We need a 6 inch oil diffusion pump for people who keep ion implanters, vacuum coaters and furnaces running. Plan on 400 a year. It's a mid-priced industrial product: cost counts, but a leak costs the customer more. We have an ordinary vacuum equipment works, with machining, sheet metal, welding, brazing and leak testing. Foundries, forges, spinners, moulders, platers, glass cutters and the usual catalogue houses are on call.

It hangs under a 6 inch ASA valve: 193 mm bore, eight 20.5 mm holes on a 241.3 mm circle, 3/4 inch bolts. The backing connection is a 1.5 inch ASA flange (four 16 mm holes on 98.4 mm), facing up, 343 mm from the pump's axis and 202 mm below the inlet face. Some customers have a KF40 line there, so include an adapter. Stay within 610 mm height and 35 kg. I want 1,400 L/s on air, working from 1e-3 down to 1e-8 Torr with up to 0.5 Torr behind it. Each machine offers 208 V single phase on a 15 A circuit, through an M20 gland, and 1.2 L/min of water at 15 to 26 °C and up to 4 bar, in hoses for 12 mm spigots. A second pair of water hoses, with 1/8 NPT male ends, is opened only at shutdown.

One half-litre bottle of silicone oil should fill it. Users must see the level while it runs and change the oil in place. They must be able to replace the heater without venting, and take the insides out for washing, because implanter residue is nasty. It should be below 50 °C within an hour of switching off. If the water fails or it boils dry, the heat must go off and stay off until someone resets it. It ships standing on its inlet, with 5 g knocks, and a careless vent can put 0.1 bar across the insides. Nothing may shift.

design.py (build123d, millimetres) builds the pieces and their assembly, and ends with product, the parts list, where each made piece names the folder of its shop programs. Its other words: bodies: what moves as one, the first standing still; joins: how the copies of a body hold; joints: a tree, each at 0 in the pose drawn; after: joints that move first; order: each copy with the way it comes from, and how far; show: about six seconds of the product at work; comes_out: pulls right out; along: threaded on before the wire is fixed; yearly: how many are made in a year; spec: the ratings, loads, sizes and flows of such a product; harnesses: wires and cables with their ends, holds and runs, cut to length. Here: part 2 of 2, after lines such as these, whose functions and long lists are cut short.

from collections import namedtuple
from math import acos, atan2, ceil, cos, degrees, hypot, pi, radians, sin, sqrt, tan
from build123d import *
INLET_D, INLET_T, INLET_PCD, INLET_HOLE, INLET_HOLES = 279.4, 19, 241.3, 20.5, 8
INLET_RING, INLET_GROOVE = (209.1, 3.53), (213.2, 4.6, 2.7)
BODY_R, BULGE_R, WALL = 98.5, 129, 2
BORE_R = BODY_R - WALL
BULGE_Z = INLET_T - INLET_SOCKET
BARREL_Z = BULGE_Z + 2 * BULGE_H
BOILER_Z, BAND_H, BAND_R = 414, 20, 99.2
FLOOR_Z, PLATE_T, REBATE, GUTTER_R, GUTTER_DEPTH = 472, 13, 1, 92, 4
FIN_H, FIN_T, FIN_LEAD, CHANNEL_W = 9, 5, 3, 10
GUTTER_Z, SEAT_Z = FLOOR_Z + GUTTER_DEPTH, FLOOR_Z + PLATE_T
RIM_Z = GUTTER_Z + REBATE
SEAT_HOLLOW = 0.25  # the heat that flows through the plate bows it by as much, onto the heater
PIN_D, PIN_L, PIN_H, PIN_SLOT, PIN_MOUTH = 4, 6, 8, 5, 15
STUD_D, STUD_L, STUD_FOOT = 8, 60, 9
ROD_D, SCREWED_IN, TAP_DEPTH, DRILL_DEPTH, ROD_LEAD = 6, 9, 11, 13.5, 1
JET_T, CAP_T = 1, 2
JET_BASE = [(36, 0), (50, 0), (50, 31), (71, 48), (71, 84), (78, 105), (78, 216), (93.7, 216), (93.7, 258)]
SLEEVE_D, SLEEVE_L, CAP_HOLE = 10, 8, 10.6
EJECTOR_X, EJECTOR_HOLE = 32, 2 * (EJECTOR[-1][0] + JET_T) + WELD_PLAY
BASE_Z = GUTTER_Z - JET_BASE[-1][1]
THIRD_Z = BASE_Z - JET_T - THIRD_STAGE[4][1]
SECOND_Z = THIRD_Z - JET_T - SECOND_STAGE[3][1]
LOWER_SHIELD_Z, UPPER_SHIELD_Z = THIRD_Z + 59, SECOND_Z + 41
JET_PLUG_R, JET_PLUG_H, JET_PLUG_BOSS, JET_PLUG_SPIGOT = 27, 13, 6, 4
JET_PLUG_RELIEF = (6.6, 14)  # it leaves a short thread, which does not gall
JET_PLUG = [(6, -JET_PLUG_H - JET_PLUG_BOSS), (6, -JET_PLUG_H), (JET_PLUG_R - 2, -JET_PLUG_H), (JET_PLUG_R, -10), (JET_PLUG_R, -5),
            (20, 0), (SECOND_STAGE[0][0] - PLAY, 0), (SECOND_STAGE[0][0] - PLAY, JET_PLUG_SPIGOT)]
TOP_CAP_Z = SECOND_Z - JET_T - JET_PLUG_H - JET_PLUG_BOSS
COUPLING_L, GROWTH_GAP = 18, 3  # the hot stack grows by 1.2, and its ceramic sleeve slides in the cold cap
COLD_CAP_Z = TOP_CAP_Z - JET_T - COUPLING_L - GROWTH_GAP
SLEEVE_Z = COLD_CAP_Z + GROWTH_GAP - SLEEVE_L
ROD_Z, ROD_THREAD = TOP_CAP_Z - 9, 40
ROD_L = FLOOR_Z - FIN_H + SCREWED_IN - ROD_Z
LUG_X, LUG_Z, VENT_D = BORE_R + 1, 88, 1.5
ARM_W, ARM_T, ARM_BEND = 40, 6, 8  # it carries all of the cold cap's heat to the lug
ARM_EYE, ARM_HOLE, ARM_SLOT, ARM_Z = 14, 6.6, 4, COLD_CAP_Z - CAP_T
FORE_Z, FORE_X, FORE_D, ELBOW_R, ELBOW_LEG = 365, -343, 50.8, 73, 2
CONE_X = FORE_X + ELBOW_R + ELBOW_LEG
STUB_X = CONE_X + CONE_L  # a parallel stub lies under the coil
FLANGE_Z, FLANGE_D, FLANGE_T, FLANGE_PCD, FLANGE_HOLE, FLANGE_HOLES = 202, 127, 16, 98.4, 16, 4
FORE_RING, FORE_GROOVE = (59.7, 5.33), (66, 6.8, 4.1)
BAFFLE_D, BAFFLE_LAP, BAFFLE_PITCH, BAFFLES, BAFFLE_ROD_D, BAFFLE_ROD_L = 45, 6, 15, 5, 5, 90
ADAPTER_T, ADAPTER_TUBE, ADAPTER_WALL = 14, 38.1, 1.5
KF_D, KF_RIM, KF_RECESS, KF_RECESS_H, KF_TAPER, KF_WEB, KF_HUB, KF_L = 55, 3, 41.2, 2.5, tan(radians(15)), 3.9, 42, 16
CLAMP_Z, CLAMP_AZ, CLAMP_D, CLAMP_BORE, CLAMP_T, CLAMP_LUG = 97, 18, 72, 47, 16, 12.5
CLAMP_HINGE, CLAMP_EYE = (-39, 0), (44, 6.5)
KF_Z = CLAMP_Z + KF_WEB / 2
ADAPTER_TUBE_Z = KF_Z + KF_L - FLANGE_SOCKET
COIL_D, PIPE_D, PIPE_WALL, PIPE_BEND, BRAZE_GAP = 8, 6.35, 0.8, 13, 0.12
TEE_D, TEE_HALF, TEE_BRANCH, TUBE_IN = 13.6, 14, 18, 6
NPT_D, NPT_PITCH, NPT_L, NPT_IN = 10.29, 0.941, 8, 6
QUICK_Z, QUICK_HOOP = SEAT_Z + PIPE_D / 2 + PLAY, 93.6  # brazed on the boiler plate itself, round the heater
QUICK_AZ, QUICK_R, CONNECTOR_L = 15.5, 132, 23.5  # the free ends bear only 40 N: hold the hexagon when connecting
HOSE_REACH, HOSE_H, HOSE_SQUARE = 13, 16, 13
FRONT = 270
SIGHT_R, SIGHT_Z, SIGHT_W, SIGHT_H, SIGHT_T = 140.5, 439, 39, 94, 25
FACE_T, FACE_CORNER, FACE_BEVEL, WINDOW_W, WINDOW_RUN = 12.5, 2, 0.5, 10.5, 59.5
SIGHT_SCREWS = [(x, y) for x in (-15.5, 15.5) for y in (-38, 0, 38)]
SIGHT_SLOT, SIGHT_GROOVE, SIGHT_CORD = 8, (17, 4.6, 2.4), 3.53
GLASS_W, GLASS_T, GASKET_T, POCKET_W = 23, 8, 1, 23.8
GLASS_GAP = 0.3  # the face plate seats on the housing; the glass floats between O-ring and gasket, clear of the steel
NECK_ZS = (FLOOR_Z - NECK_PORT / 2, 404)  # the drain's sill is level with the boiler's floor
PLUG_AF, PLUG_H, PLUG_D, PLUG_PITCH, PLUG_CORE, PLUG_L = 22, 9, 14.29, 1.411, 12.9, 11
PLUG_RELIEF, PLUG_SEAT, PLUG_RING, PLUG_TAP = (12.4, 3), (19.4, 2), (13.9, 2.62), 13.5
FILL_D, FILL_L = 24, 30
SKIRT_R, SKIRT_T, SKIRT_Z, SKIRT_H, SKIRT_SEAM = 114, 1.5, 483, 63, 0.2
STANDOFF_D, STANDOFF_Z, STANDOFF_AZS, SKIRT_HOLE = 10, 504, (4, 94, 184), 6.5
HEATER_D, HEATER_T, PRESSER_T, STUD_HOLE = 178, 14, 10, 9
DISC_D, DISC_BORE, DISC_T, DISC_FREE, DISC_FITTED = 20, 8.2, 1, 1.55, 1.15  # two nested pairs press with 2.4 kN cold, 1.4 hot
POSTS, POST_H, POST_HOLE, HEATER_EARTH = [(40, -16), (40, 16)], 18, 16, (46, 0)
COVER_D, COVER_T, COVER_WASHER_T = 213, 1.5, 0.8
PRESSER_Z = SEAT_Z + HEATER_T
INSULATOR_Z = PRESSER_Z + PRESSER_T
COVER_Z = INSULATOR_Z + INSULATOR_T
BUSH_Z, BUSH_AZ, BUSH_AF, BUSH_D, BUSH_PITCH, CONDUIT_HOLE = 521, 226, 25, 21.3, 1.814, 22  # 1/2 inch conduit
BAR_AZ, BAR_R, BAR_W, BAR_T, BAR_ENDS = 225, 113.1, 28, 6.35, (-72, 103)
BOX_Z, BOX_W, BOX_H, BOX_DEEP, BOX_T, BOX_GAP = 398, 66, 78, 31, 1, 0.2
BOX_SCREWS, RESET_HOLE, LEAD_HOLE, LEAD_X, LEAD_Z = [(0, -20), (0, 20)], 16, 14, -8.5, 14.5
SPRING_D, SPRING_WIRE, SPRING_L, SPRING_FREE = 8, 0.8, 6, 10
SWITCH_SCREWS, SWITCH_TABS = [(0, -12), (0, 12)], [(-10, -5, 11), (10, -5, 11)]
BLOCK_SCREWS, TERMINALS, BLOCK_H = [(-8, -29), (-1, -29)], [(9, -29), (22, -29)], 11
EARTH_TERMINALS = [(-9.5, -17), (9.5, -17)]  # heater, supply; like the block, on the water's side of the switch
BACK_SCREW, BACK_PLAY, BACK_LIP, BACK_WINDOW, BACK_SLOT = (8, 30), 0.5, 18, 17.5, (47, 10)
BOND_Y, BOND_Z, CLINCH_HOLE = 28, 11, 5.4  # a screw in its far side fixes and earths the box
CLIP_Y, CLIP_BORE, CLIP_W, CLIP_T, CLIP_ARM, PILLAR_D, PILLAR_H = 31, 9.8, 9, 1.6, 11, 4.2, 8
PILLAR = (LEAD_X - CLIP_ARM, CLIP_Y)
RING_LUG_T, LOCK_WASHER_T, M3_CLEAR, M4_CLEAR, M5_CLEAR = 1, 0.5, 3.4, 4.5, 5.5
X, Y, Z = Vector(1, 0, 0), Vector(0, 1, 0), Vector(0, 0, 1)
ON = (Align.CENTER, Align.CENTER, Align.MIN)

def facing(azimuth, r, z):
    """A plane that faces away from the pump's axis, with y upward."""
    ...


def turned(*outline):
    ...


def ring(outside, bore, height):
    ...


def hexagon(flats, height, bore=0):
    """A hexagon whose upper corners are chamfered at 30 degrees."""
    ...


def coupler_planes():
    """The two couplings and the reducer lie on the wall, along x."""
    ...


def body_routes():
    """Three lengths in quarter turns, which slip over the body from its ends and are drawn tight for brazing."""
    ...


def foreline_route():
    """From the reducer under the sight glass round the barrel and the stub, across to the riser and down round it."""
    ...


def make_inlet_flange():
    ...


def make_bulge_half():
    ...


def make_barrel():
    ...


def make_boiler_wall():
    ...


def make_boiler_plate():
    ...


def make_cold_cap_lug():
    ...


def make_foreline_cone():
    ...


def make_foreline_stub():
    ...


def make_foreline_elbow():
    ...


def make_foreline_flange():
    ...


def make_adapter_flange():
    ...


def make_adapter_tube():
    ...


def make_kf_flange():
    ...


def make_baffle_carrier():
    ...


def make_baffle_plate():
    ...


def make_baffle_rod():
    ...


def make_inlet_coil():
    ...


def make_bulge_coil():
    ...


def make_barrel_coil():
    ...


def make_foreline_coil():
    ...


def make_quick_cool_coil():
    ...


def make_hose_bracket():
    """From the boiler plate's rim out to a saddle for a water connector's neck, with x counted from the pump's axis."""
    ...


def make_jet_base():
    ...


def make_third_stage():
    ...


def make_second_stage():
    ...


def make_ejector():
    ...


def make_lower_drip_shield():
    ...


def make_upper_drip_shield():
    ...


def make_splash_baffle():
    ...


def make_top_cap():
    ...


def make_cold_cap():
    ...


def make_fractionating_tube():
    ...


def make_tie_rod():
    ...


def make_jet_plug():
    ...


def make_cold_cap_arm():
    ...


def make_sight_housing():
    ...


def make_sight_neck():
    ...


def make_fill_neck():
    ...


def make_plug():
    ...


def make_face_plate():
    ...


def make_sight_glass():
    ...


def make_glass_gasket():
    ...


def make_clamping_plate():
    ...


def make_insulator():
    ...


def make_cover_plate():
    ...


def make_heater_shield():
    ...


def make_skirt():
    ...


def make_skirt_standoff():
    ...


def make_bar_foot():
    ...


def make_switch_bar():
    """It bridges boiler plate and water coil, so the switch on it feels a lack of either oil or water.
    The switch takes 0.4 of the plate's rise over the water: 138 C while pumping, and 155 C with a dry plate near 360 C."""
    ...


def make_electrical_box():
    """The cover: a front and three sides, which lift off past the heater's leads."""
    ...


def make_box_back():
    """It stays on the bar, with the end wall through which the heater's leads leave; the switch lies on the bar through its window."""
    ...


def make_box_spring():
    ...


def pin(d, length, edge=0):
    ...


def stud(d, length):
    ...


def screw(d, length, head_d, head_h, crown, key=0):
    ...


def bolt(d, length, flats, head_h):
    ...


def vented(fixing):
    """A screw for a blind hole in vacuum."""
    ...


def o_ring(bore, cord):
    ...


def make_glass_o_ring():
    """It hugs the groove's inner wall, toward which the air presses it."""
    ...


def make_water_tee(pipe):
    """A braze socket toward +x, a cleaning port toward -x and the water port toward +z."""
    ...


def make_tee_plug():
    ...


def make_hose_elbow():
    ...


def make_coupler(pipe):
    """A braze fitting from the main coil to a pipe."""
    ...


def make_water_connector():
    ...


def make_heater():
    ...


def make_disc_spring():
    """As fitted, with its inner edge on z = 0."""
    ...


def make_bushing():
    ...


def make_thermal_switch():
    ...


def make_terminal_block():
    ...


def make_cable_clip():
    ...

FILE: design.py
def make_clamp_jaw():
    bore, root = CLAMP_BORE / 2, KF_D / 2 + 2.2
    wide, narrow = (KF_WEB / 2 + KF_RIM + (KF_D / 2 - r) * KF_TAPER for r in (bore - 1, root))
    with BuildPart() as p:
        with BuildSketch():
            Circle(CLAMP_D / 2)
            with Locations((CLAMP_EYE[0] - 4, CLAMP_EYE[1])):
                RectangleRounded(20, CLAMP_LUG - 0.5, 2)
            Circle(bore, mode=Mode.SUBTRACT)
            split(bisect_by=Plane.ZX.offset(0.5))
        extrude(amount=CLAMP_T / 2, both=True)
        add(turned((bore - 1, -wide), (root, -narrow), (root, narrow), (bore - 1, wide)), mode=Mode.SUBTRACT)
        with Locations((*CLAMP_HINGE, -CLAMP_T / 2)):
            Cylinder(6.3, CLAMP_T / 2, align=ON, mode=Mode.SUBTRACT)
        with Locations(CLAMP_HINGE):
            Cylinder(6, CLAMP_T / 2, align=ON)
        with Locations(CLAMP_EYE):
            Box(14, 14, 5.4, mode=Mode.SUBTRACT)
        with Locations(CLAMP_HINGE, CLAMP_EYE):
            Hole(3 / 2)
    return p.part


def make_swing_bolt():
    with BuildPart() as p:
        Cylinder(4.5, 5.2, rotation=(90, 0, 0))
        Cylinder(5 / 2, 36, align=ON)
        with Locations(Plane.XZ):
            Hole(3.1 / 2)
    return p.part


def make_wing_nut():
    with BuildPart() as p:
        Cone(5, 4, 6.5, align=ON)
        with BuildSketch(Plane.YZ):
            Polygon((3, 1), (9.5, 6), (12.5, 11.5), (8.5, 13), (3, 6.5), align=None)
            mirror(about=Plane.YZ)
        extrude(amount=1, both=True)
        Hole(5 / 2)
    return p.part


def make_centring_ring():
    web, lip = KF_WEB / 2, KF_WEB / 2 + 2
    return turned((19.5, -lip), (20.5, -lip), (20.5, -web), (21.2, -web), (21.2, web), (20.5, web), (20.5, lip), (19.5, lip))


SIGHT, PANEL, BUSH = facing(FRONT, SIGHT_R, SIGHT_Z), facing(BAR_AZ, BAR_R, BOX_Z), facing(BUSH_AZ, SKIRT_R, BUSH_Z)
HEATER, BACK, BOND = Plane((0, 0, PRESSER_Z), PANEL.z_dir, Z), PANEL.offset(BOX_T), Plane((-BOX_W / 2, BOND_Y, BOND_Z), z_dir=-X)
TEES = [Plane(end - X * (TEE_HALF - TUBE_IN), X, -Y) for end in (body_routes()[0][0], foreline_route()[-1])]
COUPLERS = coupler_planes()
CONNECTORS = [facing(FRONT + side * QUICK_AZ, QUICK_R, QUICK_Z) for side in (1, -1)]
PLUG_Y, DRAIN_Z, FILL_Z = SIGHT_T / 2 - SIGHT_R, SIGHT_Z + SIGHT_H / 2, SIGHT_Z - SIGHT_H / 2 - FILL_L

if __name__ == "__main__":
    flip = Rot(180, 0, 0)
    sight, panel, back, heater = SIGHT.location, PANEL.location, BACK.location, HEATER.location
    arm, bond = facing(0, LUG_X - ARM_T, LUG_Z).location * flip, panel * BOND.location
    tees = [tee.location for tee in TEES]
    drain, fill = Pos(0, PLUG_Y, DRAIN_Z), Pos(0, PLUG_Y, FILL_Z) * flip
    foreline = Pos(FORE_X, 0, FLANGE_Z)
    bolts = [foreline * at for at in PolarLocations(FLANGE_PCD / 2, FLANGE_HOLES, 45)]
    clamp = Pos(FORE_X, 0, CLAMP_Z) * Rot(0, 0, CLAMP_AZ)
    eye = clamp * Pos(CLAMP_EYE[0], -CLAMP_EYE[1])
    bulge, neck, plug, jaw = make_bulge_half(), make_sight_neck(), make_plug(), make_clamp_jaw()
    earths = [*[back * Pos(*at) for at in EARTH_TERMINALS], heater * Pos(*HEATER_EARTH, PRESSER_T), bond]
    earth_heads = [at * Pos(0, 0, LOCK_WASHER_T + lug) for at, lug in zip(earths, (RING_LUG_T, 0, RING_LUG_T, 0))]
    m4_nut, m8_nut, m8_washer = hexagon(7, 3.2, 4), hexagon(13, 6.8, 8), ring(24, 8.4, 2)
    disc_pair = DISC_FITTED + DISC_T
    discs = Pos(0, 0, INSULATOR_Z + 2 + disc_pair)
    assembly = Compound(children=[
        Location() * make_inlet_flange(),  # Inlet flange-1
        Pos(0, 0, INLET_RING[1] / 2) * o_ring(*INLET_RING),  # Inlet O-ring-1
        Pos(0, 0, BULGE_Z) * bulge,  # Bulge half-1
        Pos(0, 0, BARREL_Z) * flip * bulge,  # Bulge half-2
        Pos(0, 0, BARREL_Z) * make_barrel(),  # Barrel-1
        Pos(0, 0, BOILER_Z) * make_boiler_wall(),  # Boiler wall-1
        Pos(0, 0, FLOOR_Z) * make_boiler_plate(),  # Boiler plate-1
        facing(0, BODY_R - PIN_L, GUTTER_Z - PIN_H).location * pin(PIN_D, PIN_L, 0.4),  # Alignment pin-1
        facing(0, LUG_X, LUG_Z).location * make_cold_cap_lug(),  # Cold cap lug-1

        Pos(STUB_X, 0, FORE_Z) * Rot(0, 90, 0) * make_foreline_stub(),  # Foreline stub-1
        Pos(CONE_X, 0, FORE_Z) * Rot(0, 90, 0) * make_foreline_cone(),  # Foreline cone-1
        Pos(FORE_X, 0, FORE_Z) * make_foreline_elbow(),  # Foreline elbow-1
        foreline * make_foreline_flange(),  # Foreline flange-1
        foreline * Pos(0, 0, FORE_GROOVE[2] / 2) * o_ring(*FORE_RING),  # Foreline O-ring-1
        foreline * make_baffle_carrier(),  # Baffle carrier-1
        foreline * make_baffle_rod(),  # Baffle rod-1
        *[foreline * Pos(0, 0, (k + 1.5) * BAFFLE_PITCH) * Rot(0, 0, 180 * k) * make_baffle_plate() for k in range(BAFFLES)],  # Baffle plate
        foreline * flip * make_adapter_flange(),  # Adapter flange-1
        Pos(FORE_X, 0, ADAPTER_TUBE_Z) * make_adapter_tube(),  # Adapter tube-1
        Pos(FORE_X, 0, KF_Z) * make_kf_flange(),  # KF flange-1
        *[at * Pos(0, 0, -ADAPTER_T - 4) * flip * bolt(12, 50, 18, 7.5) for at in bolts],  # Flange bolt
        *[at * Pos(0, 0, z) * ring(27, 13.5, 4) for z in (FLANGE_T, -ADAPTER_T - 4) for at in bolts],  # Flange washer
        *[at * Pos(0, 0, FLANGE_T + 4) * hexagon(18, 10.8, 12) for at in bolts],  # Flange nut
        clamp * make_centring_ring(),  # Centring ring-1
        clamp * o_ring(42, 5),  # KF O-ring-1
        clamp * flip * Pos(0, 0, KF_WEB / 2) * make_kf_flange(),  # Backing line flange-1
        clamp * jaw,  # Clamp jaw-1
        clamp * flip * jaw,  # Clamp jaw-2
        *[at * Pos(0, 0, -CLAMP_T / 2) * pin(3, CLAMP_T, 0.3) for at in (clamp * Pos(*CLAMP_HINGE), eye)],  # Clamp pin
        eye * Rot(-90, 0, 0) * make_swing_bolt(),  # Swing bolt-1
        clamp * Pos(CLAMP_EYE[0], CLAMP_LUG) * Rot(-90, 0, 0) * make_wing_nut(),  # Wing nut-1

        Location() * make_inlet_coil(),  # Inlet coil-1
        Location() * make_bulge_coil(),  # Bulge coil-1
        Location() * make_barrel_coil(),  # Barrel coil-1
        *[at.location * Rot(0, 90, 0) * make_coupler(COIL_D) for at in COUPLERS[:2]],  # Coupling
        COUPLERS[2].location * Rot(0, 90, 0) * make_coupler(PIPE_D),  # Reducer-1
        Location() * make_foreline_coil(),  # Foreline coil-1
        tees[0] * make_water_tee(COIL_D),  # Inlet tee-1
        tees[1] * make_water_tee(PIPE_D),  # Outlet tee-1
        *[at * Pos(-TEE_HALF, 0) * Rot(0, -90, 0) * make_tee_plug() for at in tees],  # Tee plug
        *[at * Pos(0, 0, TEE_BRANCH) * make_hose_elbow() for at in tees],  # Water elbow
        Pos(0, 0, QUICK_Z) * make_quick_cool_coil(),  # Quick cool coil-1
        *[at.location * make_water_connector() for at in CONNECTORS],  # Water connector
        *[Rot(0, 0, FRONT + side * QUICK_AZ) * Pos(0, 0, RIM_Z) * make_hose_bracket() for side in (1, -1)],  # Hose bracket

        Pos(0, 0, BASE_Z + JET_BASE[-2][1] + JET_T) * make_splash_baffle(),  # Splash baffle-1
        Pos(0, 0, THIRD_Z - JET_T) * make_fractionating_tube(),  # Fractionating tube-1
        Pos(0, 0, BASE_Z) * make_jet_base(),  # Jet base-1
        facing(180, EJECTOR_X, FORE_Z).location * make_ejector(),  # Ejector-1
        Pos(0, 0, THIRD_Z) * make_third_stage(),  # Third stage-1
        Pos(0, 0, LOWER_SHIELD_Z) * make_lower_drip_shield(),  # Lower drip shield-1
        Pos(0, 0, SECOND_Z) * make_second_stage(),  # Second stage-1
        Pos(0, 0, UPPER_SHIELD_Z) * make_upper_drip_shield(),  # Upper drip shield-1
        Pos(0, 0, ROD_Z) * make_tie_rod(),  # Tie rod-1
        Pos(0, 0, SECOND_Z - JET_T) * make_jet_plug(),  # Jet plug-1
        Pos(0, 0, TOP_CAP_Z) * make_top_cap(),  # Top cap-1
        Pos(0, 0, COLD_CAP_Z + GROWTH_GAP) * hexagon(10, COUPLING_L, ROD_D),  # Coupling nut-1
        Pos(0, 0, SLEEVE_Z) * ring(SLEEVE_D, 6.4, SLEEVE_L),  # Ceramic sleeve-1
        Pos(0, 0, COLD_CAP_Z) * make_cold_cap(),  # Cold cap-1
        Pos(0, 0, ARM_Z) * make_cold_cap_arm(),  # Cold cap arm-1
        Pos(0, 0, SLEEVE_Z) * flip * vented(screw(6, 16, 10.5, 3.3, 2.7, 4)),  # Cold cap screw-1
        arm * ring(12, 6.4, 1.6),  # Arm washer-1
        arm * Pos(0, 0, 1.6) * vented(bolt(6, 16, 10, 4)),  # Arm bolt-1

        *[facing(FRONT, BORE_R, z).location * neck for z in NECK_ZS],  # Sight neck
        sight * make_sight_housing(),  # Sight housing-1
        fill * Pos(0, 0, -FILL_L) * make_fill_neck(),  # Fill neck-1
        sight * Pos(0, 0, (GLASS_GAP - SIGHT_GROOVE[2]) / 2) * make_glass_o_ring(),  # Glass O-ring-1
        sight * Pos(0, 0, GLASS_GAP) * make_sight_glass(),  # Sight glass-1
        sight * Pos(0, 0, GLASS_GAP + GLASS_T) * make_glass_gasket(),  # Glass gasket-1
        sight * make_face_plate(),  # Face plate-1
        *[sight * Pos(*at, FACE_T) * screw(4, 20, 7, 4, 0.4, 3) for at in SIGHT_SCREWS],  # Face screw
        *[at * Pos(0, 0, -PLUG_SEAT[1] / 2) * o_ring(*PLUG_RING) for at in (drain, fill)],  # Plug O-ring
        *[at * plug for at in (drain, fill)],  # Plug

        Pos(0, 0, SEAT_Z - SEAT_HOLLOW) * flip * stud(STUD_D, STUD_L),  # Heater stud-1
        Pos(0, 0, SEAT_Z) * make_heater_shield(),  # Heater shield-1
        heater * Pos(0, 0, -HEATER_T) * make_heater(),  # Heater-1
        heater * make_clamping_plate(),  # Clamping plate-1
        heater * Pos(0, 0, PRESSER_T) * make_insulator(),  # Insulator-1
        Pos(0, 0, COVER_Z) * make_cover_plate(),  # Cover plate-1
        Pos(0, 0, INSULATOR_Z) * m8_washer,  # Heater washer-1
        *[discs * Pos(0, 0, k * DISC_T - disc_pair) * make_disc_spring() for k in (0, 1)],  # Disc spring
        *[discs * flip * Pos(0, 0, k * DISC_T - disc_pair) * make_disc_spring() for k in (1, 0)],  # Disc spring
        *[at * m8_nut for at in (discs * Pos(0, 0, disc_pair), Pos(0, 0, COVER_Z - COVER_WASHER_T - 6.8))],  # Heater nut
        Pos(0, 0, COVER_Z - COVER_WASHER_T) * ring(15, 8.4, COVER_WASHER_T),  # Cover lock washer-1
        Pos(0, 0, COVER_Z + COVER_T) * m8_washer,  # Stud washer-1
        Pos(0, 0, COVER_Z + COVER_T + 2) * Rot(0, 0, 25) * m8_nut,  # Stud nut-1
        Pos(0, 0, SKIRT_Z) * make_skirt(),  # Skirt-1
        *[facing(azimuth, BODY_R, STANDOFF_Z).location * make_skirt_standoff() for azimuth in STANDOFF_AZS],  # Skirt standoff
        *[facing(azimuth, SKIRT_R, STANDOFF_Z).location * ring(10, 5.3, 0.6) for azimuth in STANDOFF_AZS],  # Skirt lock washer
        *[facing(azimuth, SKIRT_R + 0.6, STANDOFF_Z).location * screw(5, 10, 9.5, 3.7, 1.8) for azimuth in STANDOFF_AZS],  # Skirt screw
        BUSH.location * make_bushing(),  # Bushing-1
        BUSH.location * Pos(0, 0, -SKIRT_T - 0.9) * flip * hexagon(BUSH_AF, 3, BUSH_D),  # Bushing nut-1

        Rot(0, 0, BAR_AZ) * Pos(BAR_R - BAR_T, 0, RIM_Z) * make_bar_foot(),  # Bar foot-1
        panel * make_switch_bar(),  # Switch bar-1
        panel * make_thermal_switch(),  # Thermal switch-1
        *[panel * Pos(*at, 1) * screw(3, 6, 5.6, 2.4, 1.1) for at in SWITCH_SCREWS],  # Switch screw
        panel * make_box_back(),  # Box back-1
        back * Pos(*BACK_SCREW) * screw(3, 6, 5.6, 2.4, 1.1),  # Back screw-1
        bond * flip * Pos(0, 0, 2 * BOX_T) * turned((2, -0.9), (2.7, -0.9), (2.7, 0), (3.95, 0), (3.95, 2), (2, 2)),  # Clinch nut-1
        panel * Pos(*PILLAR) * ring(PILLAR_D, 3, PILLAR_H),  # Clip pillar-1
        panel * Pos(*PILLAR, PILLAR_H) * make_cable_clip(),  # Cable clip-1
        panel * Pos(*PILLAR, PILLAR_H + CLIP_T) * screw(3, 6, 5.6, 2.4, 1.1),  # Clip screw-1
        back * make_terminal_block(),  # Terminal block-1
        *[back * Pos(*at, 4) * screw(3, 10, 5.6, 2.4, 1.1) for at in BLOCK_SCREWS],  # Block screw
        *[back * Pos(*at, BLOCK_H + RING_LUG_T) * m4_nut for at in TERMINALS],  # Terminal nut
        *[heater * Pos(*at, POST_H + RING_LUG_T) * m4_nut for at in POSTS],  # Terminal nut
        *[heater * Pos(*at, POST_H + RING_LUG_T + 3.2) * hexagon(7, 2, 4) for at in POSTS],  # Terminal lock nut
        *[at * ring(8, 4.3, LOCK_WASHER_T) for at in earths],  # Earth lock washer
        *[at * screw(4, 8, 8, 3.1, 1.5) for at in earth_heads[:2]],  # Earth terminal screw
        *[at * screw(4, 6, 8, 3.1, 1.5) for at in earth_heads[2:]],  # Earth screw
        panel * make_electrical_box(),  # Electrical box-1
        *[panel * Pos(*at, BOX_DEEP) * make_box_spring() for at in BOX_SCREWS],  # Box spring
        *[panel * Pos(*at, BOX_DEEP + SPRING_L) * bolt(5, 45, 8, 3.5) for at in BOX_SCREWS],  # Box screw
    ])


STAINLESS, BLACK = "stainless steel 304", "#343234 paint"
UP, DOWN, LEFT = [0, 0, 1], [0, 0, -1], [-1, 0, 0]


def made(name, finish="stainless steel", material=STAINLESS, **more):
    return {name: {"folder": name.lower().replace(" ", "_"), "material": material, "finish": finish, **more}}


def unit(name, material, finish, *threads, **more):
    return {"bought": name, "material": material, "finish": finish, "threads": list(threads), **more}


def thread(male, d, pitch, start, end, at=(0, 0)):
    return {"male": male, "d": d, "pitch": pitch, "from": [*at, start], "to": [*at, end]}


def seal(size):
    return {"bought": f"ORING {size[0]}x{size[1]}", "material": "rubber FKM", "finish": "black rubber"}


def fastener(name, finish="stainless steel"):
    return {"bought": name, "finish": finish}


def copies(name, count):
    return [f"{name}-{k + 1}" for k in range(count)]


def put(names, way, travel):
    return {"put": [names] if isinstance(names, str) else names, "from": way, "travel": travel}


def group(name, first, *steps):
    return {"group": name, "steps": [{"put": [first]}, *steps]}


def twist(name, way, travel):
    """A coil slips on, and a small twist takes its end into the fitting."""
    return {**put(name, way, travel), "turn": {"at": [0, 0, 0], "axis": way, "angle": 5}}


def on(plane, *point):
    return plane.from_local_coords(point)


def ring_lug(copy, plane, point, out):
    return {"on": copy, "by": "ring M4", "at": on(plane, *point), "out": (on(plane, *out) - plane.origin).normalized(), "row": plane.z_dir}


def heater_lug(copy, *point):
    return ring_lug(copy, HEATER, point, (1, 0, 0))


def sleeved(*via):
    return {"via": list(via), "cover": "white sleeve"}


def spade(tab):
    return {"on": "Thermal switch-1", "by": "spade 6.3", "at": on(PANEL, *tab), "out": UP}


VOLTS, WATTS = 208, 2200
PLUG_OUT = 11 * 360
AMPS = round(WATTS / VOLTS, 1)
HOSE_MOUTH = (0, HOSE_H - 2, TEE_BRANCH + HOSE_REACH)
TEE_THREADS = [thread(False, NPT_D, NPT_PITCH, TEE_BRANCH, TEE_BRANCH - NPT_L),
               {"male": False, "d": NPT_D, "pitch": NPT_PITCH, "from": [-TEE_HALF, 0, 0], "to": [NPT_L - TEE_HALF, 0, 0]}]
NPT_MALE = thread(True, NPT_D, NPT_PITCH, 1, -NPT_IN)

# TIG welds: butt seams go right through, under argon; necks, pin, boiler plate and flanges are welded from the vacuum side, with beads under 1.5.
# The heater shield is stitched on, the stud is arc welded by gun, and fixtures place the pieces of jet stack and baffle.
# The splash baffle is held by spots melted through the jet base's corner from outside, so the space behind it stays vented
WELDS = [("Inlet flange-1", "Bulge half-1"), ("Bulge half-1", "Bulge half-2"), ("Bulge half-2", "Barrel-1"), ("Barrel-1", "Boiler wall-1"),
         *[(name, "Boiler plate-1") for name in ("Boiler wall-1", "Heater stud-1", "Heater shield-1", *copies("Hose bracket", 2))],
         ("Alignment pin-1", "Boiler wall-1"), ("Foreline stub-1", "Barrel-1"),
         ("Foreline cone-1", "Foreline stub-1"), ("Foreline elbow-1", "Foreline cone-1"), ("Foreline flange-1", "Foreline elbow-1"),
         ("Sight neck-1", "Boiler wall-1"), ("Sight neck-2", "Barrel-1"), ("Ejector-1", "Jet base-1"), ("Splash baffle-1", "Jet base-1"),
         ("Lower drip shield-1", "Third stage-1"), ("Upper drip shield-1", "Second stage-1"), ("Fractionating tube-1", "Third stage-1"),
         *[(name, "Sight housing-1") for name in ("Sight neck-1", "Sight neck-2", "Fill neck-1")],
         *[(name, "Heater shield-1") for name in copies("Skirt standoff", 3)],
         *[(name, "Baffle rod-1") for name in ("Baffle carrier-1", *copies("Baffle plate", BAFFLES))]]
# Silver brazed by torch, with a filler free of zinc and cadmium
BRAZES = [*[("Inlet coil-1", name) for name in ("Inlet tee-1", "Bulge half-1", "Coupling-1")],
          *[("Bulge coil-1", name) for name in ("Coupling-1", "Bulge half-2", "Coupling-2")],
          *[("Barrel coil-1", name) for name in ("Coupling-2", "Barrel-1", "Reducer-1", "Switch bar-1")],
          *[("Foreline coil-1", name) for name in ("Reducer-1", "Barrel-1", "Foreline stub-1", "Foreline elbow-1", "Outlet tee-1")],
          *[("Quick cool coil-1", name) for name in ("Boiler plate-1", "Water connector-1", "Water connector-2")],
          ("Inlet tee-1", "Bulge half-1"), ("Outlet tee-1", "Foreline elbow-1"),
          *zip(copies("Hose bracket", 2), copies("Water connector", 2)),
          ("Bar foot-1", "Boiler plate-1"), ("Bar foot-1", "Switch bar-1"), ("Cold cap arm-1", "Cold cap-1"),
          ("Adapter tube-1", "Adapter flange-1"), ("Adapter tube-1", "KF flange-1"), ("Cold cap lug-1", "Bulge half-1")]

product = {
    "name": "Oil diffusion pump, 6 inch, water-cooled",
    "yearly": 400,
    "pieces": {
        **made("Inlet flange", BLACK),
        **made("Bulge half", BLACK),
        **made("Barrel", BLACK),
        **made("Boiler wall", BLACK),
        **made("Boiler plate", BLACK, threads=[thread(False, ROD_D, 1, -FIN_H, TAP_DEPTH - FIN_H)]),
        **made("Cold cap lug", "copper", "copper"),
        **made("Foreline stub", BLACK),
        **made("Foreline cone", BLACK),
        **made("Foreline elbow", BLACK),
        **made("Foreline flange", BLACK),
        **made("Baffle carrier"),
        **made("Baffle rod"),
        **made("Baffle plate"),
        **made("Adapter flange"),
        **made("Adapter tube", "copper", "copper"),
        **made("KF flange"),
        **made("Inlet coil", BLACK, "copper"),
        **made("Bulge coil", BLACK, "copper"),
        **made("Barrel coil", BLACK, "copper"),
        **made("Foreline coil", BLACK, "copper"),
        **made("Quick cool coil", "#555354 paint"),
        **made("Hose bracket", BLACK),
        **made("Splash baffle"),
        **made("Fractionating tube"),
        **made("Jet base"),
        **made("Ejector"),
        **made("Third stage"),
        **made("Lower drip shield"),
        **made("Second stage"),
        **made("Upper drip shield"),
        **made("Tie rod", threads=[thread(True, ROD_D, 1, 0, ROD_THREAD), thread(True, ROD_D, 1, ROD_L, ROD_L - TAP_DEPTH)]),
        **made("Jet plug", threads=[thread(False, ROD_D, 1, JET_PLUG[0][1], JET_PLUG_SPIGOT - JET_PLUG_RELIEF[1])]),
        **made("Top cap"),
        **made("Cold cap", "nickel", "copper"),
        **made("Cold cap arm", "nickel", "copper"),
        **made("Sight neck", BLACK),
        **made("Sight housing", BLACK, threads=[{"male": False, "d": PLUG_D, "pitch": PLUG_PITCH, "from": [0, SIGHT_H / 2, -SIGHT_T / 2],
                                                "to": [0, SIGHT_H / 2 - PLUG_TAP, -SIGHT_T / 2]}]),
        **made("Fill neck", BLACK, threads=[thread(False, PLUG_D, PLUG_PITCH, FILL_L, FILL_L - PLUG_TAP)]),
        **made("Plug", "#454344 paint", threads=[thread(True, PLUG_D, PLUG_PITCH, -PLUG_RELIEF[1], -PLUG_L)]),
        **made("Sight glass", "clear", "borosilicate glass 3.3"),
        **made("Glass gasket", "white plastic", "PTFE"),  # a cushion on the air side; the O-ring seals
        **made("Face plate", "#5c5856 paint"),
        **made("Clamping plate", "blackened steel", "mild steel S235"),
        **made("Insulator", "white", "ceramic fibre board"),
        **made("Cover plate", "#5c5654 paint", "steel DC01"),
        **made("Heater shield", BLACK),
        **made("Skirt", BLACK, "steel DC01"),
        **made("Skirt standoff", BLACK),
        **made("Bar foot", "bronze", "brass C260"),
        **made("Switch bar", "bronze", "brass C260"),
        **made("Electrical box"),
        **made("Box back"),
        **made("Box spring"),
        "Inlet O-ring": seal(INLET_RING),
        "Foreline O-ring": seal(FORE_RING),
        "KF O-ring": seal((42, 5)),
        "Plug O-ring": seal(PLUG_RING),
        "Glass O-ring": unit("O-ring size 226, 50.4 x 3.53, FKM", "rubber FKM", "black rubber"),
        "Alignment pin": unit(f"ISO2338 {PIN_D}x{PIN_L}", STAINLESS, "stainless steel"),
        "Flange bolt": fastener("ISO4017 M12x50", "zinc steel"),
        "Flange washer": unit("extra-thick washer 1/2 inch, 13.5 x 27 x 4", "steel", "zinc steel"),
        "Flange nut": fastener("ISO4032 M12", "zinc steel"),
        "Centring ring": unit("KF40 centring ring", STAINLESS, "stainless steel"),
        "Backing line flange": unit("KF40 socket flange", STAINLESS, "stainless steel", prop=True),  # the end of the user's line, which the clamp holds
        "Clamp jaw": unit("KF40 hinged clamp ring", "aluminium", "aluminium"),
        "Clamp pin": fastener("ISO2338 3x16"),
        "Swing bolt": unit("swing bolt M5 of the KF40 clamp", STAINLESS, "stainless steel", thread(True, 5, 0.8, 36, 12)),
        "Wing nut": fastener("DIN315 M5"),
        "Coupling": unit("braze coupling 5/16", "copper", BLACK),
        "Reducer": unit("braze reducer 5/16 x 1/4", "copper", BLACK),
        "Inlet tee": unit("tee 5/16 tube x 1/8 NPT x 1/8 NPT", "brass", BLACK, *TEE_THREADS),
        "Outlet tee": unit("tee 1/4 tube x 1/8 NPT x 1/8 NPT", "brass", BLACK, *TEE_THREADS),
        "Tee plug": unit("pipe plug 1/8 NPT", "brass", BLACK, NPT_MALE),
        "Water elbow": unit("male elbow 1/8 NPT x 12 tube", "brass", "nickel", NPT_MALE),
        "Water connector": unit("female connector 1/4 tube x 1/8 NPT", STAINLESS, "#555354 paint",
                                thread(False, NPT_D, NPT_PITCH, CONNECTOR_L, CONNECTOR_L - NPT_L)),
        "Coupling nut": unit("coupling nut DIN 6334 M6", STAINLESS, "stainless steel", thread(False, ROD_D, 1, 0, COUPLING_L)),
        "Ceramic sleeve": unit("steatite spacer 6.4 x 10 x 8", "ceramic steatite", "white"),
        "Cold cap screw": unit("vented button head screw ISO 7380 M6x16", STAINLESS, "stainless steel", thread(True, 6, 1, 0, -16)),
        "Arm bolt": unit("vented hexagon screw ISO 4017 M6x16", STAINLESS, "stainless steel", thread(True, 6, 1, 0, -16)),
        "Arm washer": fastener("ISO7089 M6"),
        "Face screw": fastener("ISO4762 M4x20"),
        "Heater stud": unit(f"weld stud ISO 13918 PD M8x{STUD_L}", STAINLESS, "stainless steel", thread(True, STUD_D, 1.25, -STUD_FOOT, -STUD_L)),
        "Heater": unit("platen heater 208 V 2200 W", "steel", "steel",
                       *[thread(True, 4, 0.7, HEATER_T + POST_H + 7, HEATER_T + POST_H, at) for at in POSTS], grams=2400),
        "Heater washer": unit("large washer ISO 7093 M8", STAINLESS, "stainless steel"),
        "Disc spring": unit(f"disc spring DIN 2093 {DISC_D} x {DISC_BORE} x {DISC_T}, free height {DISC_FREE}, for 600 C", "nickel alloy 718", "stainless steel"),
        "Heater nut": fastener("ISO4032 M8"),  # one clamps the heater, the other carries the cover
        "Cover lock washer": unit("serrated lock washer DIN 6798 A 8.4", STAINLESS, "stainless steel"),  # bites through the paint, and earths the cover
        "Stud washer": unit("large washer ISO 7093 M8, yellow zinc", "steel", "brass"),
        "Stud nut": fastener("ISO4032 M8", "brass"),
        "Skirt lock washer": unit("serrated lock washer DIN 6798 A 5.3", "steel", "blackened steel"),  # bites through the paint, and earths the skirt
        "Skirt screw": fastener("ISO7045 M5x10", "blackened steel"),
        "Bushing": unit("conduit chase nipple 1/2", "steel", "zinc steel", thread(True, BUSH_D, BUSH_PITCH, 0, -9)),
        "Bushing nut": unit("conduit lock nut 1/2", "steel", "zinc steel", thread(False, BUSH_D, BUSH_PITCH, 0, 3)),
        "Thermal switch": unit("thermal cut-out switch 155 C 250 V 16 A, manual reset", "ceramic steatite", "blackened steel", grams=12),
        "Switch screw": fastener("ISO7045 M3x6"),
        "Terminal block": unit("ceramic stud terminal block, 2 poles, 300 V 30 A", "ceramic steatite", "white",
                               *[thread(True, 4, 0.7, BLOCK_H + 8, BLOCK_H, at) for at in TERMINALS]),
        "Block screw": fastener("ISO7045 M3x10"),
        "Terminal nut": fastener("ISO4032 M4"),
        "Terminal lock nut": fastener("ISO4035 M4"),
        "Earth lock washer": unit("serrated lock washer DIN 6798 A 4.3", STAINLESS, "stainless steel"),
        "Earth terminal screw": fastener("ISO7045 M4x8"),
        "Earth screw": fastener("ISO7045 M4x6"),
        "Clinch nut": fastener("CLINCH M4"),  # the hardened kind, for stainless sheet
        "Clip pillar": fastener("STANDOFF M3x8"),
        "Cable clip": unit("P-clip 10, silicone lined", STAINLESS, "stainless steel"),
        "Clip screw": fastener("ISO7045 M3x6"),
        "Back screw": fastener("ISO7045 M3x6"),
        "Box screw": fastener("ISO4017 M5x45"),
    },
    "bodies": {"pump": [], "drain plug": ["Plug-1", "Plug O-ring-1"], "fill plug": ["Plug-2", "Plug O-ring-2"]},
    "joins": [*[[*pair, "weld"] for pair in WELDS], *[[*pair, "solder"] for pair in BRAZES],
              ["Clinch nut-1", "Box back-1", "press"], ["Clip pillar-1", "Box back-1", "press"],
              ["Clamp pin-1", "Clamp jaw-1", "press"], ["Clamp pin-2", "Clamp jaw-2", "press"],
              *[[jaw, name, "clamp"] for jaw in copies("Clamp jaw", 2) for name in ("KF flange-1", "Backing line flange-1")]],
    "joints": [{"name": name, "type": "screw", "on": "pump", "moves": f"{name} plug", "at": [0, PLUG_Y, z], "axis": axis, "pitch": PLUG_PITCH,
                "range": [0, PLUG_OUT], "comes_out": True} for name, z, axis in (("drain", DRAIN_Z, UP), ("fill", FILL_Z, DOWN))],
    "show": [{"move": {name: angle}, "seconds": 1.5} for name in ("drain", "fill") for angle in (PLUG_OUT, 0)],
    # The installer's supply, fused at 15 A, comes through his gland to the terminal block and the free earth terminal.
    # The box runs at about 110 C, so its wire is rated for 200 C. The cut-out lies in the first line
    "harnesses": [
        {"name": "Switch link", "after": "Block screw-1",
         "ends": {"line": ring_lug("Terminal block-1", BACK, (*TERMINALS[1], BLOCK_H), (0, 1, 0)), "switch": spade(SWITCH_TABS[1])},
         "runs": [sleeved("line", 62, on(PANEL, 17, 2, 23), on(PANEL, 11, 17, 19), "switch")],
         "wires": [["L1", "line.1", "switch.1", "AWG14 PTFE black", AMPS]]},
        # The leads are fixed in the box first, then threaded through its hole and the bushing to the heater.
        {"name": "Heater leads", "after": "Block screw-1",
         "ends": {"switch": spade(SWITCH_TABS[0]),
                  "line": ring_lug("Terminal block-1", BACK, (*TERMINALS[0], BLOCK_H), (-1, 0, 0)),
                  "earth": ring_lug("Earth lock washer-1", BACK, (*EARTH_TERMINALS[0], LOCK_WASHER_T), (-1, 1, 0)),
                  "h1": heater_lug("Heater-1", *POSTS[0], POST_H),
                  "h2": heater_lug("Heater-1", *POSTS[1], POST_H),
                  "clamp": heater_lug("Earth lock washer-3", *HEATER_EARTH, PRESSER_T + LOCK_WASHER_T)},
         "holds": {"box": {"by": "Cable clip-1", "at": on(PANEL, LEAD_X, CLIP_Y, LEAD_Z), "along": UP},
                   "skirt": {"at": on(BUSH, 0, 0, -16), "along": BUSH.z_dir}},
         "runs": [sleeved("switch", 25, "box"), sleeved("line", 77, on(PANEL, -22, -12, 18), "box"),
                  sleeved("earth", 48, on(PANEL, -22, 6, 10), "box"),
                  {"via": ["box", 122, on(BUSH, -3, -25, 23), "skirt"], "cover": "white braid"},
                  sleeved("skirt", 53, "h1"), sleeved("skirt", 53, "h2"), ["skirt", 44, "clamp"]],
         "wires": [["L1 switched", "switch.1", "h1.1", "AWG10 glass white", AMPS], ["L2", "line.1", "h2.1", "AWG10 glass white", AMPS],
                   ["PE", "earth.1", "clamp.1", "AWG10 glass green-yellow"]]},
    ],
    "spec": {
        "size": [None, None, SKIRT_Z + SKIRT_H], "volts": VOLTS, "watts": WATTS, "hot": {"Heater-1": 450}, "mbar": 1e-8,
        "vacuum": ["Inlet flange-1", "Bulge half-1", "Bulge half-2", "Barrel-1", "Boiler wall-1", "Boiler plate-1", "Foreline stub-1",
                   "Foreline cone-1", "Foreline elbow-1", "Foreline flange-1", "Adapter flange-1", "Adapter tube-1", "KF flange-1",
                   *copies("Sight neck", 2), "Sight housing-1", "Sight glass-1", "Fill neck-1", *copies("Plug", 2)],
        "mates": [["Inlet flange-1", f"PCD {INLET_PCD}"], ["Foreline flange-1", f"PCD {FLANGE_PCD}"],
                  ["KF flange-1", "KF40 flange", [FORE_X, 0, KF_Z], DOWN], *[[name, "1/8 NPT"] for name in copies("Water connector", 2)]],
        "loads": [{"in": "Barrel coil-1", "bar": 4}],
        "flows": [{"of": "water", "bar": 4, "in": on(TEES[0], *HOSE_MOUTH), "out": on(TEES[1], *HOSE_MOUTH), "bore": 4},
                  {"of": "water", "bar": 4, "in": on(CONNECTORS[0], 0, 0, CONNECTOR_L - 2), "out": on(CONNECTORS[1], 0, 0, CONNECTOR_L - 2), "bore": 4},
                  {"of": "vacuum", "bar": 1, "in": [0, 70, 4], "out": [FORE_X, 0, CLAMP_Z - KF_L + 2], "bore": 10}],
    },
    "order": [
        # Pin and necks are welded through the open boiler end, then plate and stub through the short barrel, before the bulge goes on
        {"put": ["Barrel-1"]}, put("Boiler wall-1", UP, 20), put("Alignment pin-1", X, 15),
        group("sight", "Sight housing-1", put("Fill neck-1", DOWN, 10), put(copies("Sight neck", 2), Y, 10)), put("@sight", SIGHT.z_dir, 30),
        group("boiler", "Boiler plate-1", put("Heater stud-1", UP, 10)), put("@boiler", UP, 20),
        put("Foreline coil-1", DOWN, 200), group("cone", "Foreline stub-1", put("Foreline cone-1", LEFT, 10)), put("@cone", LEFT, 300),
        put("Foreline elbow-1", UP, 200), put("Foreline flange-1", DOWN, 20),
        put("Reducer-1", -COUPLERS[2].x_dir, 150), twist("Barrel coil-1", DOWN, 200), put("Coupling-2", -COUPLERS[1].x_dir, 150),
        group("bulge", "Bulge half-1", put("Cold cap lug-1", UP, 90), put("Bulge half-2", UP, 20), put("Inlet coil-1", DOWN, 160),
              put("Inlet flange-1", DOWN, 20), put("Coupling-1", COUPLERS[0].x_dir, 150), twist("Bulge coil-1", UP, 200)),
        twist("@bulge", DOWN, 100),
        *[put(name, at.z_dir, 50) for name, at in zip(copies("Hose bracket", 2), CONNECTORS)],
        put("Quick cool coil-1", UP, 70), put("Heater shield-1", UP, 70),
        *[put(name, facing(azimuth, 0, 0).z_dir, 20) for name, azimuth in zip(copies("Skirt standoff", 3), STANDOFF_AZS)],

        # The coils are sprung back from each weld. All brazing follows the last of them, and then the outside is painted
        put("Inlet tee-1", LEFT, 150), put("Outlet tee-1", LEFT, 80), *[put(name, at.z_dir, 15) for name, at in zip(copies("Water connector", 2), CONNECTORS)],
        put("Bar foot-1", PANEL.z_dir, 30), put("Switch bar-1", PANEL.z_dir, 40),
        *[put(name, -at.x_dir, 20) for name, at in zip(copies("Tee plug", 2), TEES)],
        *[put(name, at.z_dir, 30) for name, at in zip(copies("Water elbow", 2), TEES)],
        # Sight glass
        *[put(f"{name}-1", SIGHT.z_dir, 20) for name in ("Glass O-ring", "Sight glass", "Glass gasket", "Face plate")],
        put(copies("Face screw", 6), SIGHT.z_dir, 30),
        put("Plug O-ring-1", UP, 30), put("Plug-1", UP, 40), put("Plug O-ring-2", DOWN, 20), put("Plug-2", DOWN, 20),
        # Heater and wiring
        *[put(name, UP, 70) for name in ("Heater-1", "Clamping plate-1", "Heater washer-1", *copies("Disc spring", 4), "Heater nut-1", "Skirt-1")],
        *[put(f"Skirt {name}-{k + 1}", facing(azimuth, 0, 0).z_dir, 20) for name in ("lock washer", "screw") for k, azimuth in enumerate(STANDOFF_AZS)],
        put(["Earth lock washer-3", "Bushing nut-1"], UP, 50), put("Bushing-1", BUSH.z_dir, 20),
        group("back", "Box back-1", put("Clinch nut-1", PANEL.x_dir, 10), put("Clip pillar-1", -PANEL.z_dir, 10)), put("@back", PANEL.z_dir, 30),
        put(["Thermal switch-1", "Terminal block-1", "Cable clip-1", *copies("Earth lock washer", 2)], PANEL.z_dir, 30),
        put([*copies("Switch screw", 2), *copies("Block screw", 2), "Back screw-1", "Clip screw-1"], PANEL.z_dir, 40),
        put([*copies("Terminal nut", 2), *copies("Earth terminal screw", 2)], PANEL.z_dir, 40),
        put("Electrical box-1", PANEL.z_dir, 40), put(copies("Box spring", 2), PANEL.z_dir, 20), put(copies("Box screw", 2), PANEL.z_dir, 55),
        put("Earth lock washer-4", -PANEL.x_dir, 15), put("Earth screw-2", -PANEL.x_dir, 15),
        put(["Terminal nut-3", "Terminal nut-4", "Earth screw-1"], UP, 50), put(copies("Terminal lock nut", 2), UP, 50),
        *[put(name, UP, 50) for name in ("Heater nut-2", "Cover lock washer-1", "Insulator-1", "Cover plate-1", "Stud washer-1", "Stud nut-1")],
        # The jet stack goes in through the inlet
        group("base", "Jet base-1", put("Ejector-1", LEFT, 70), put("Splash baffle-1", UP, 50)),
        group("third", "Third stage-1", put("Lower drip shield-1", DOWN, 140), put("Fractionating tube-1", UP, 160)),
        group("second", "Second stage-1", put("Upper drip shield-1", DOWN, 120)),
        *[put(name, DOWN, FLOOR_Z + 10) for name in ("Tie rod-1", "@base", "@third", "@second")],
        *[put(f"{name}-1", DOWN, 70) for name in ("Jet plug", "Top cap", "Coupling nut")],
        group("cold cap", "Cold cap-1", put("Cold cap arm-1", DOWN, 100)), {"put": ["@cold cap"], "path": [[-4, 0, 0], [0, 0, -110]]},
        *[{"put": [name], "path": [[-20, 0, 0], [0, 30, 0], [0, 0, -100]]} for name in ("Arm washer-1", "Arm bolt-1")],
        put("Ceramic sleeve-1", DOWN, 20), put("Cold cap screw-1", DOWN, 30), put("Inlet O-ring-1", DOWN, 10),
        group("baffle", "Baffle rod-1", put("Baffle carrier-1", DOWN, 10), *[put(name, UP, 80) for name in copies("Baffle plate", BAFFLES)]),
        put("@baffle", DOWN, 100), put("Foreline O-ring-1", DOWN, 10),
        group("adapter", "Adapter tube-1", put("Adapter flange-1", UP, 20), put("KF flange-1", DOWN, 20)), put("@adapter", DOWN, 20),
        *[put([f"{name}-{k + 1}"], X.rotate(Axis.Z, 45 + 90 * k), 40) for name in ("Flange washer", "Flange nut") for k in range(FLANGE_HOLES)],
        put(copies("Flange washer", 2 * FLANGE_HOLES)[FLANGE_HOLES:], DOWN, 10), put(copies("Flange bolt", FLANGE_HOLES), DOWN, 55),
        group("KF seal", "Centring ring-1", put("KF O-ring-1", DOWN, 10)), put("@KF seal", DOWN, 15), put("Backing line flange-1", DOWN, 15),
        put("Clamp jaw-1", Y.rotate(Axis.Z, CLAMP_AZ), 50), put("Clamp jaw-2", -Y.rotate(Axis.Z, CLAMP_AZ), 50),
        put("Swing bolt-1", X.rotate(Axis.Z, CLAMP_AZ), 20), put(copies("Clamp pin", 2), DOWN, 25), put("Wing nut-1", Y.rotate(Axis.Z, CLAMP_AZ), 30),
    ],
}
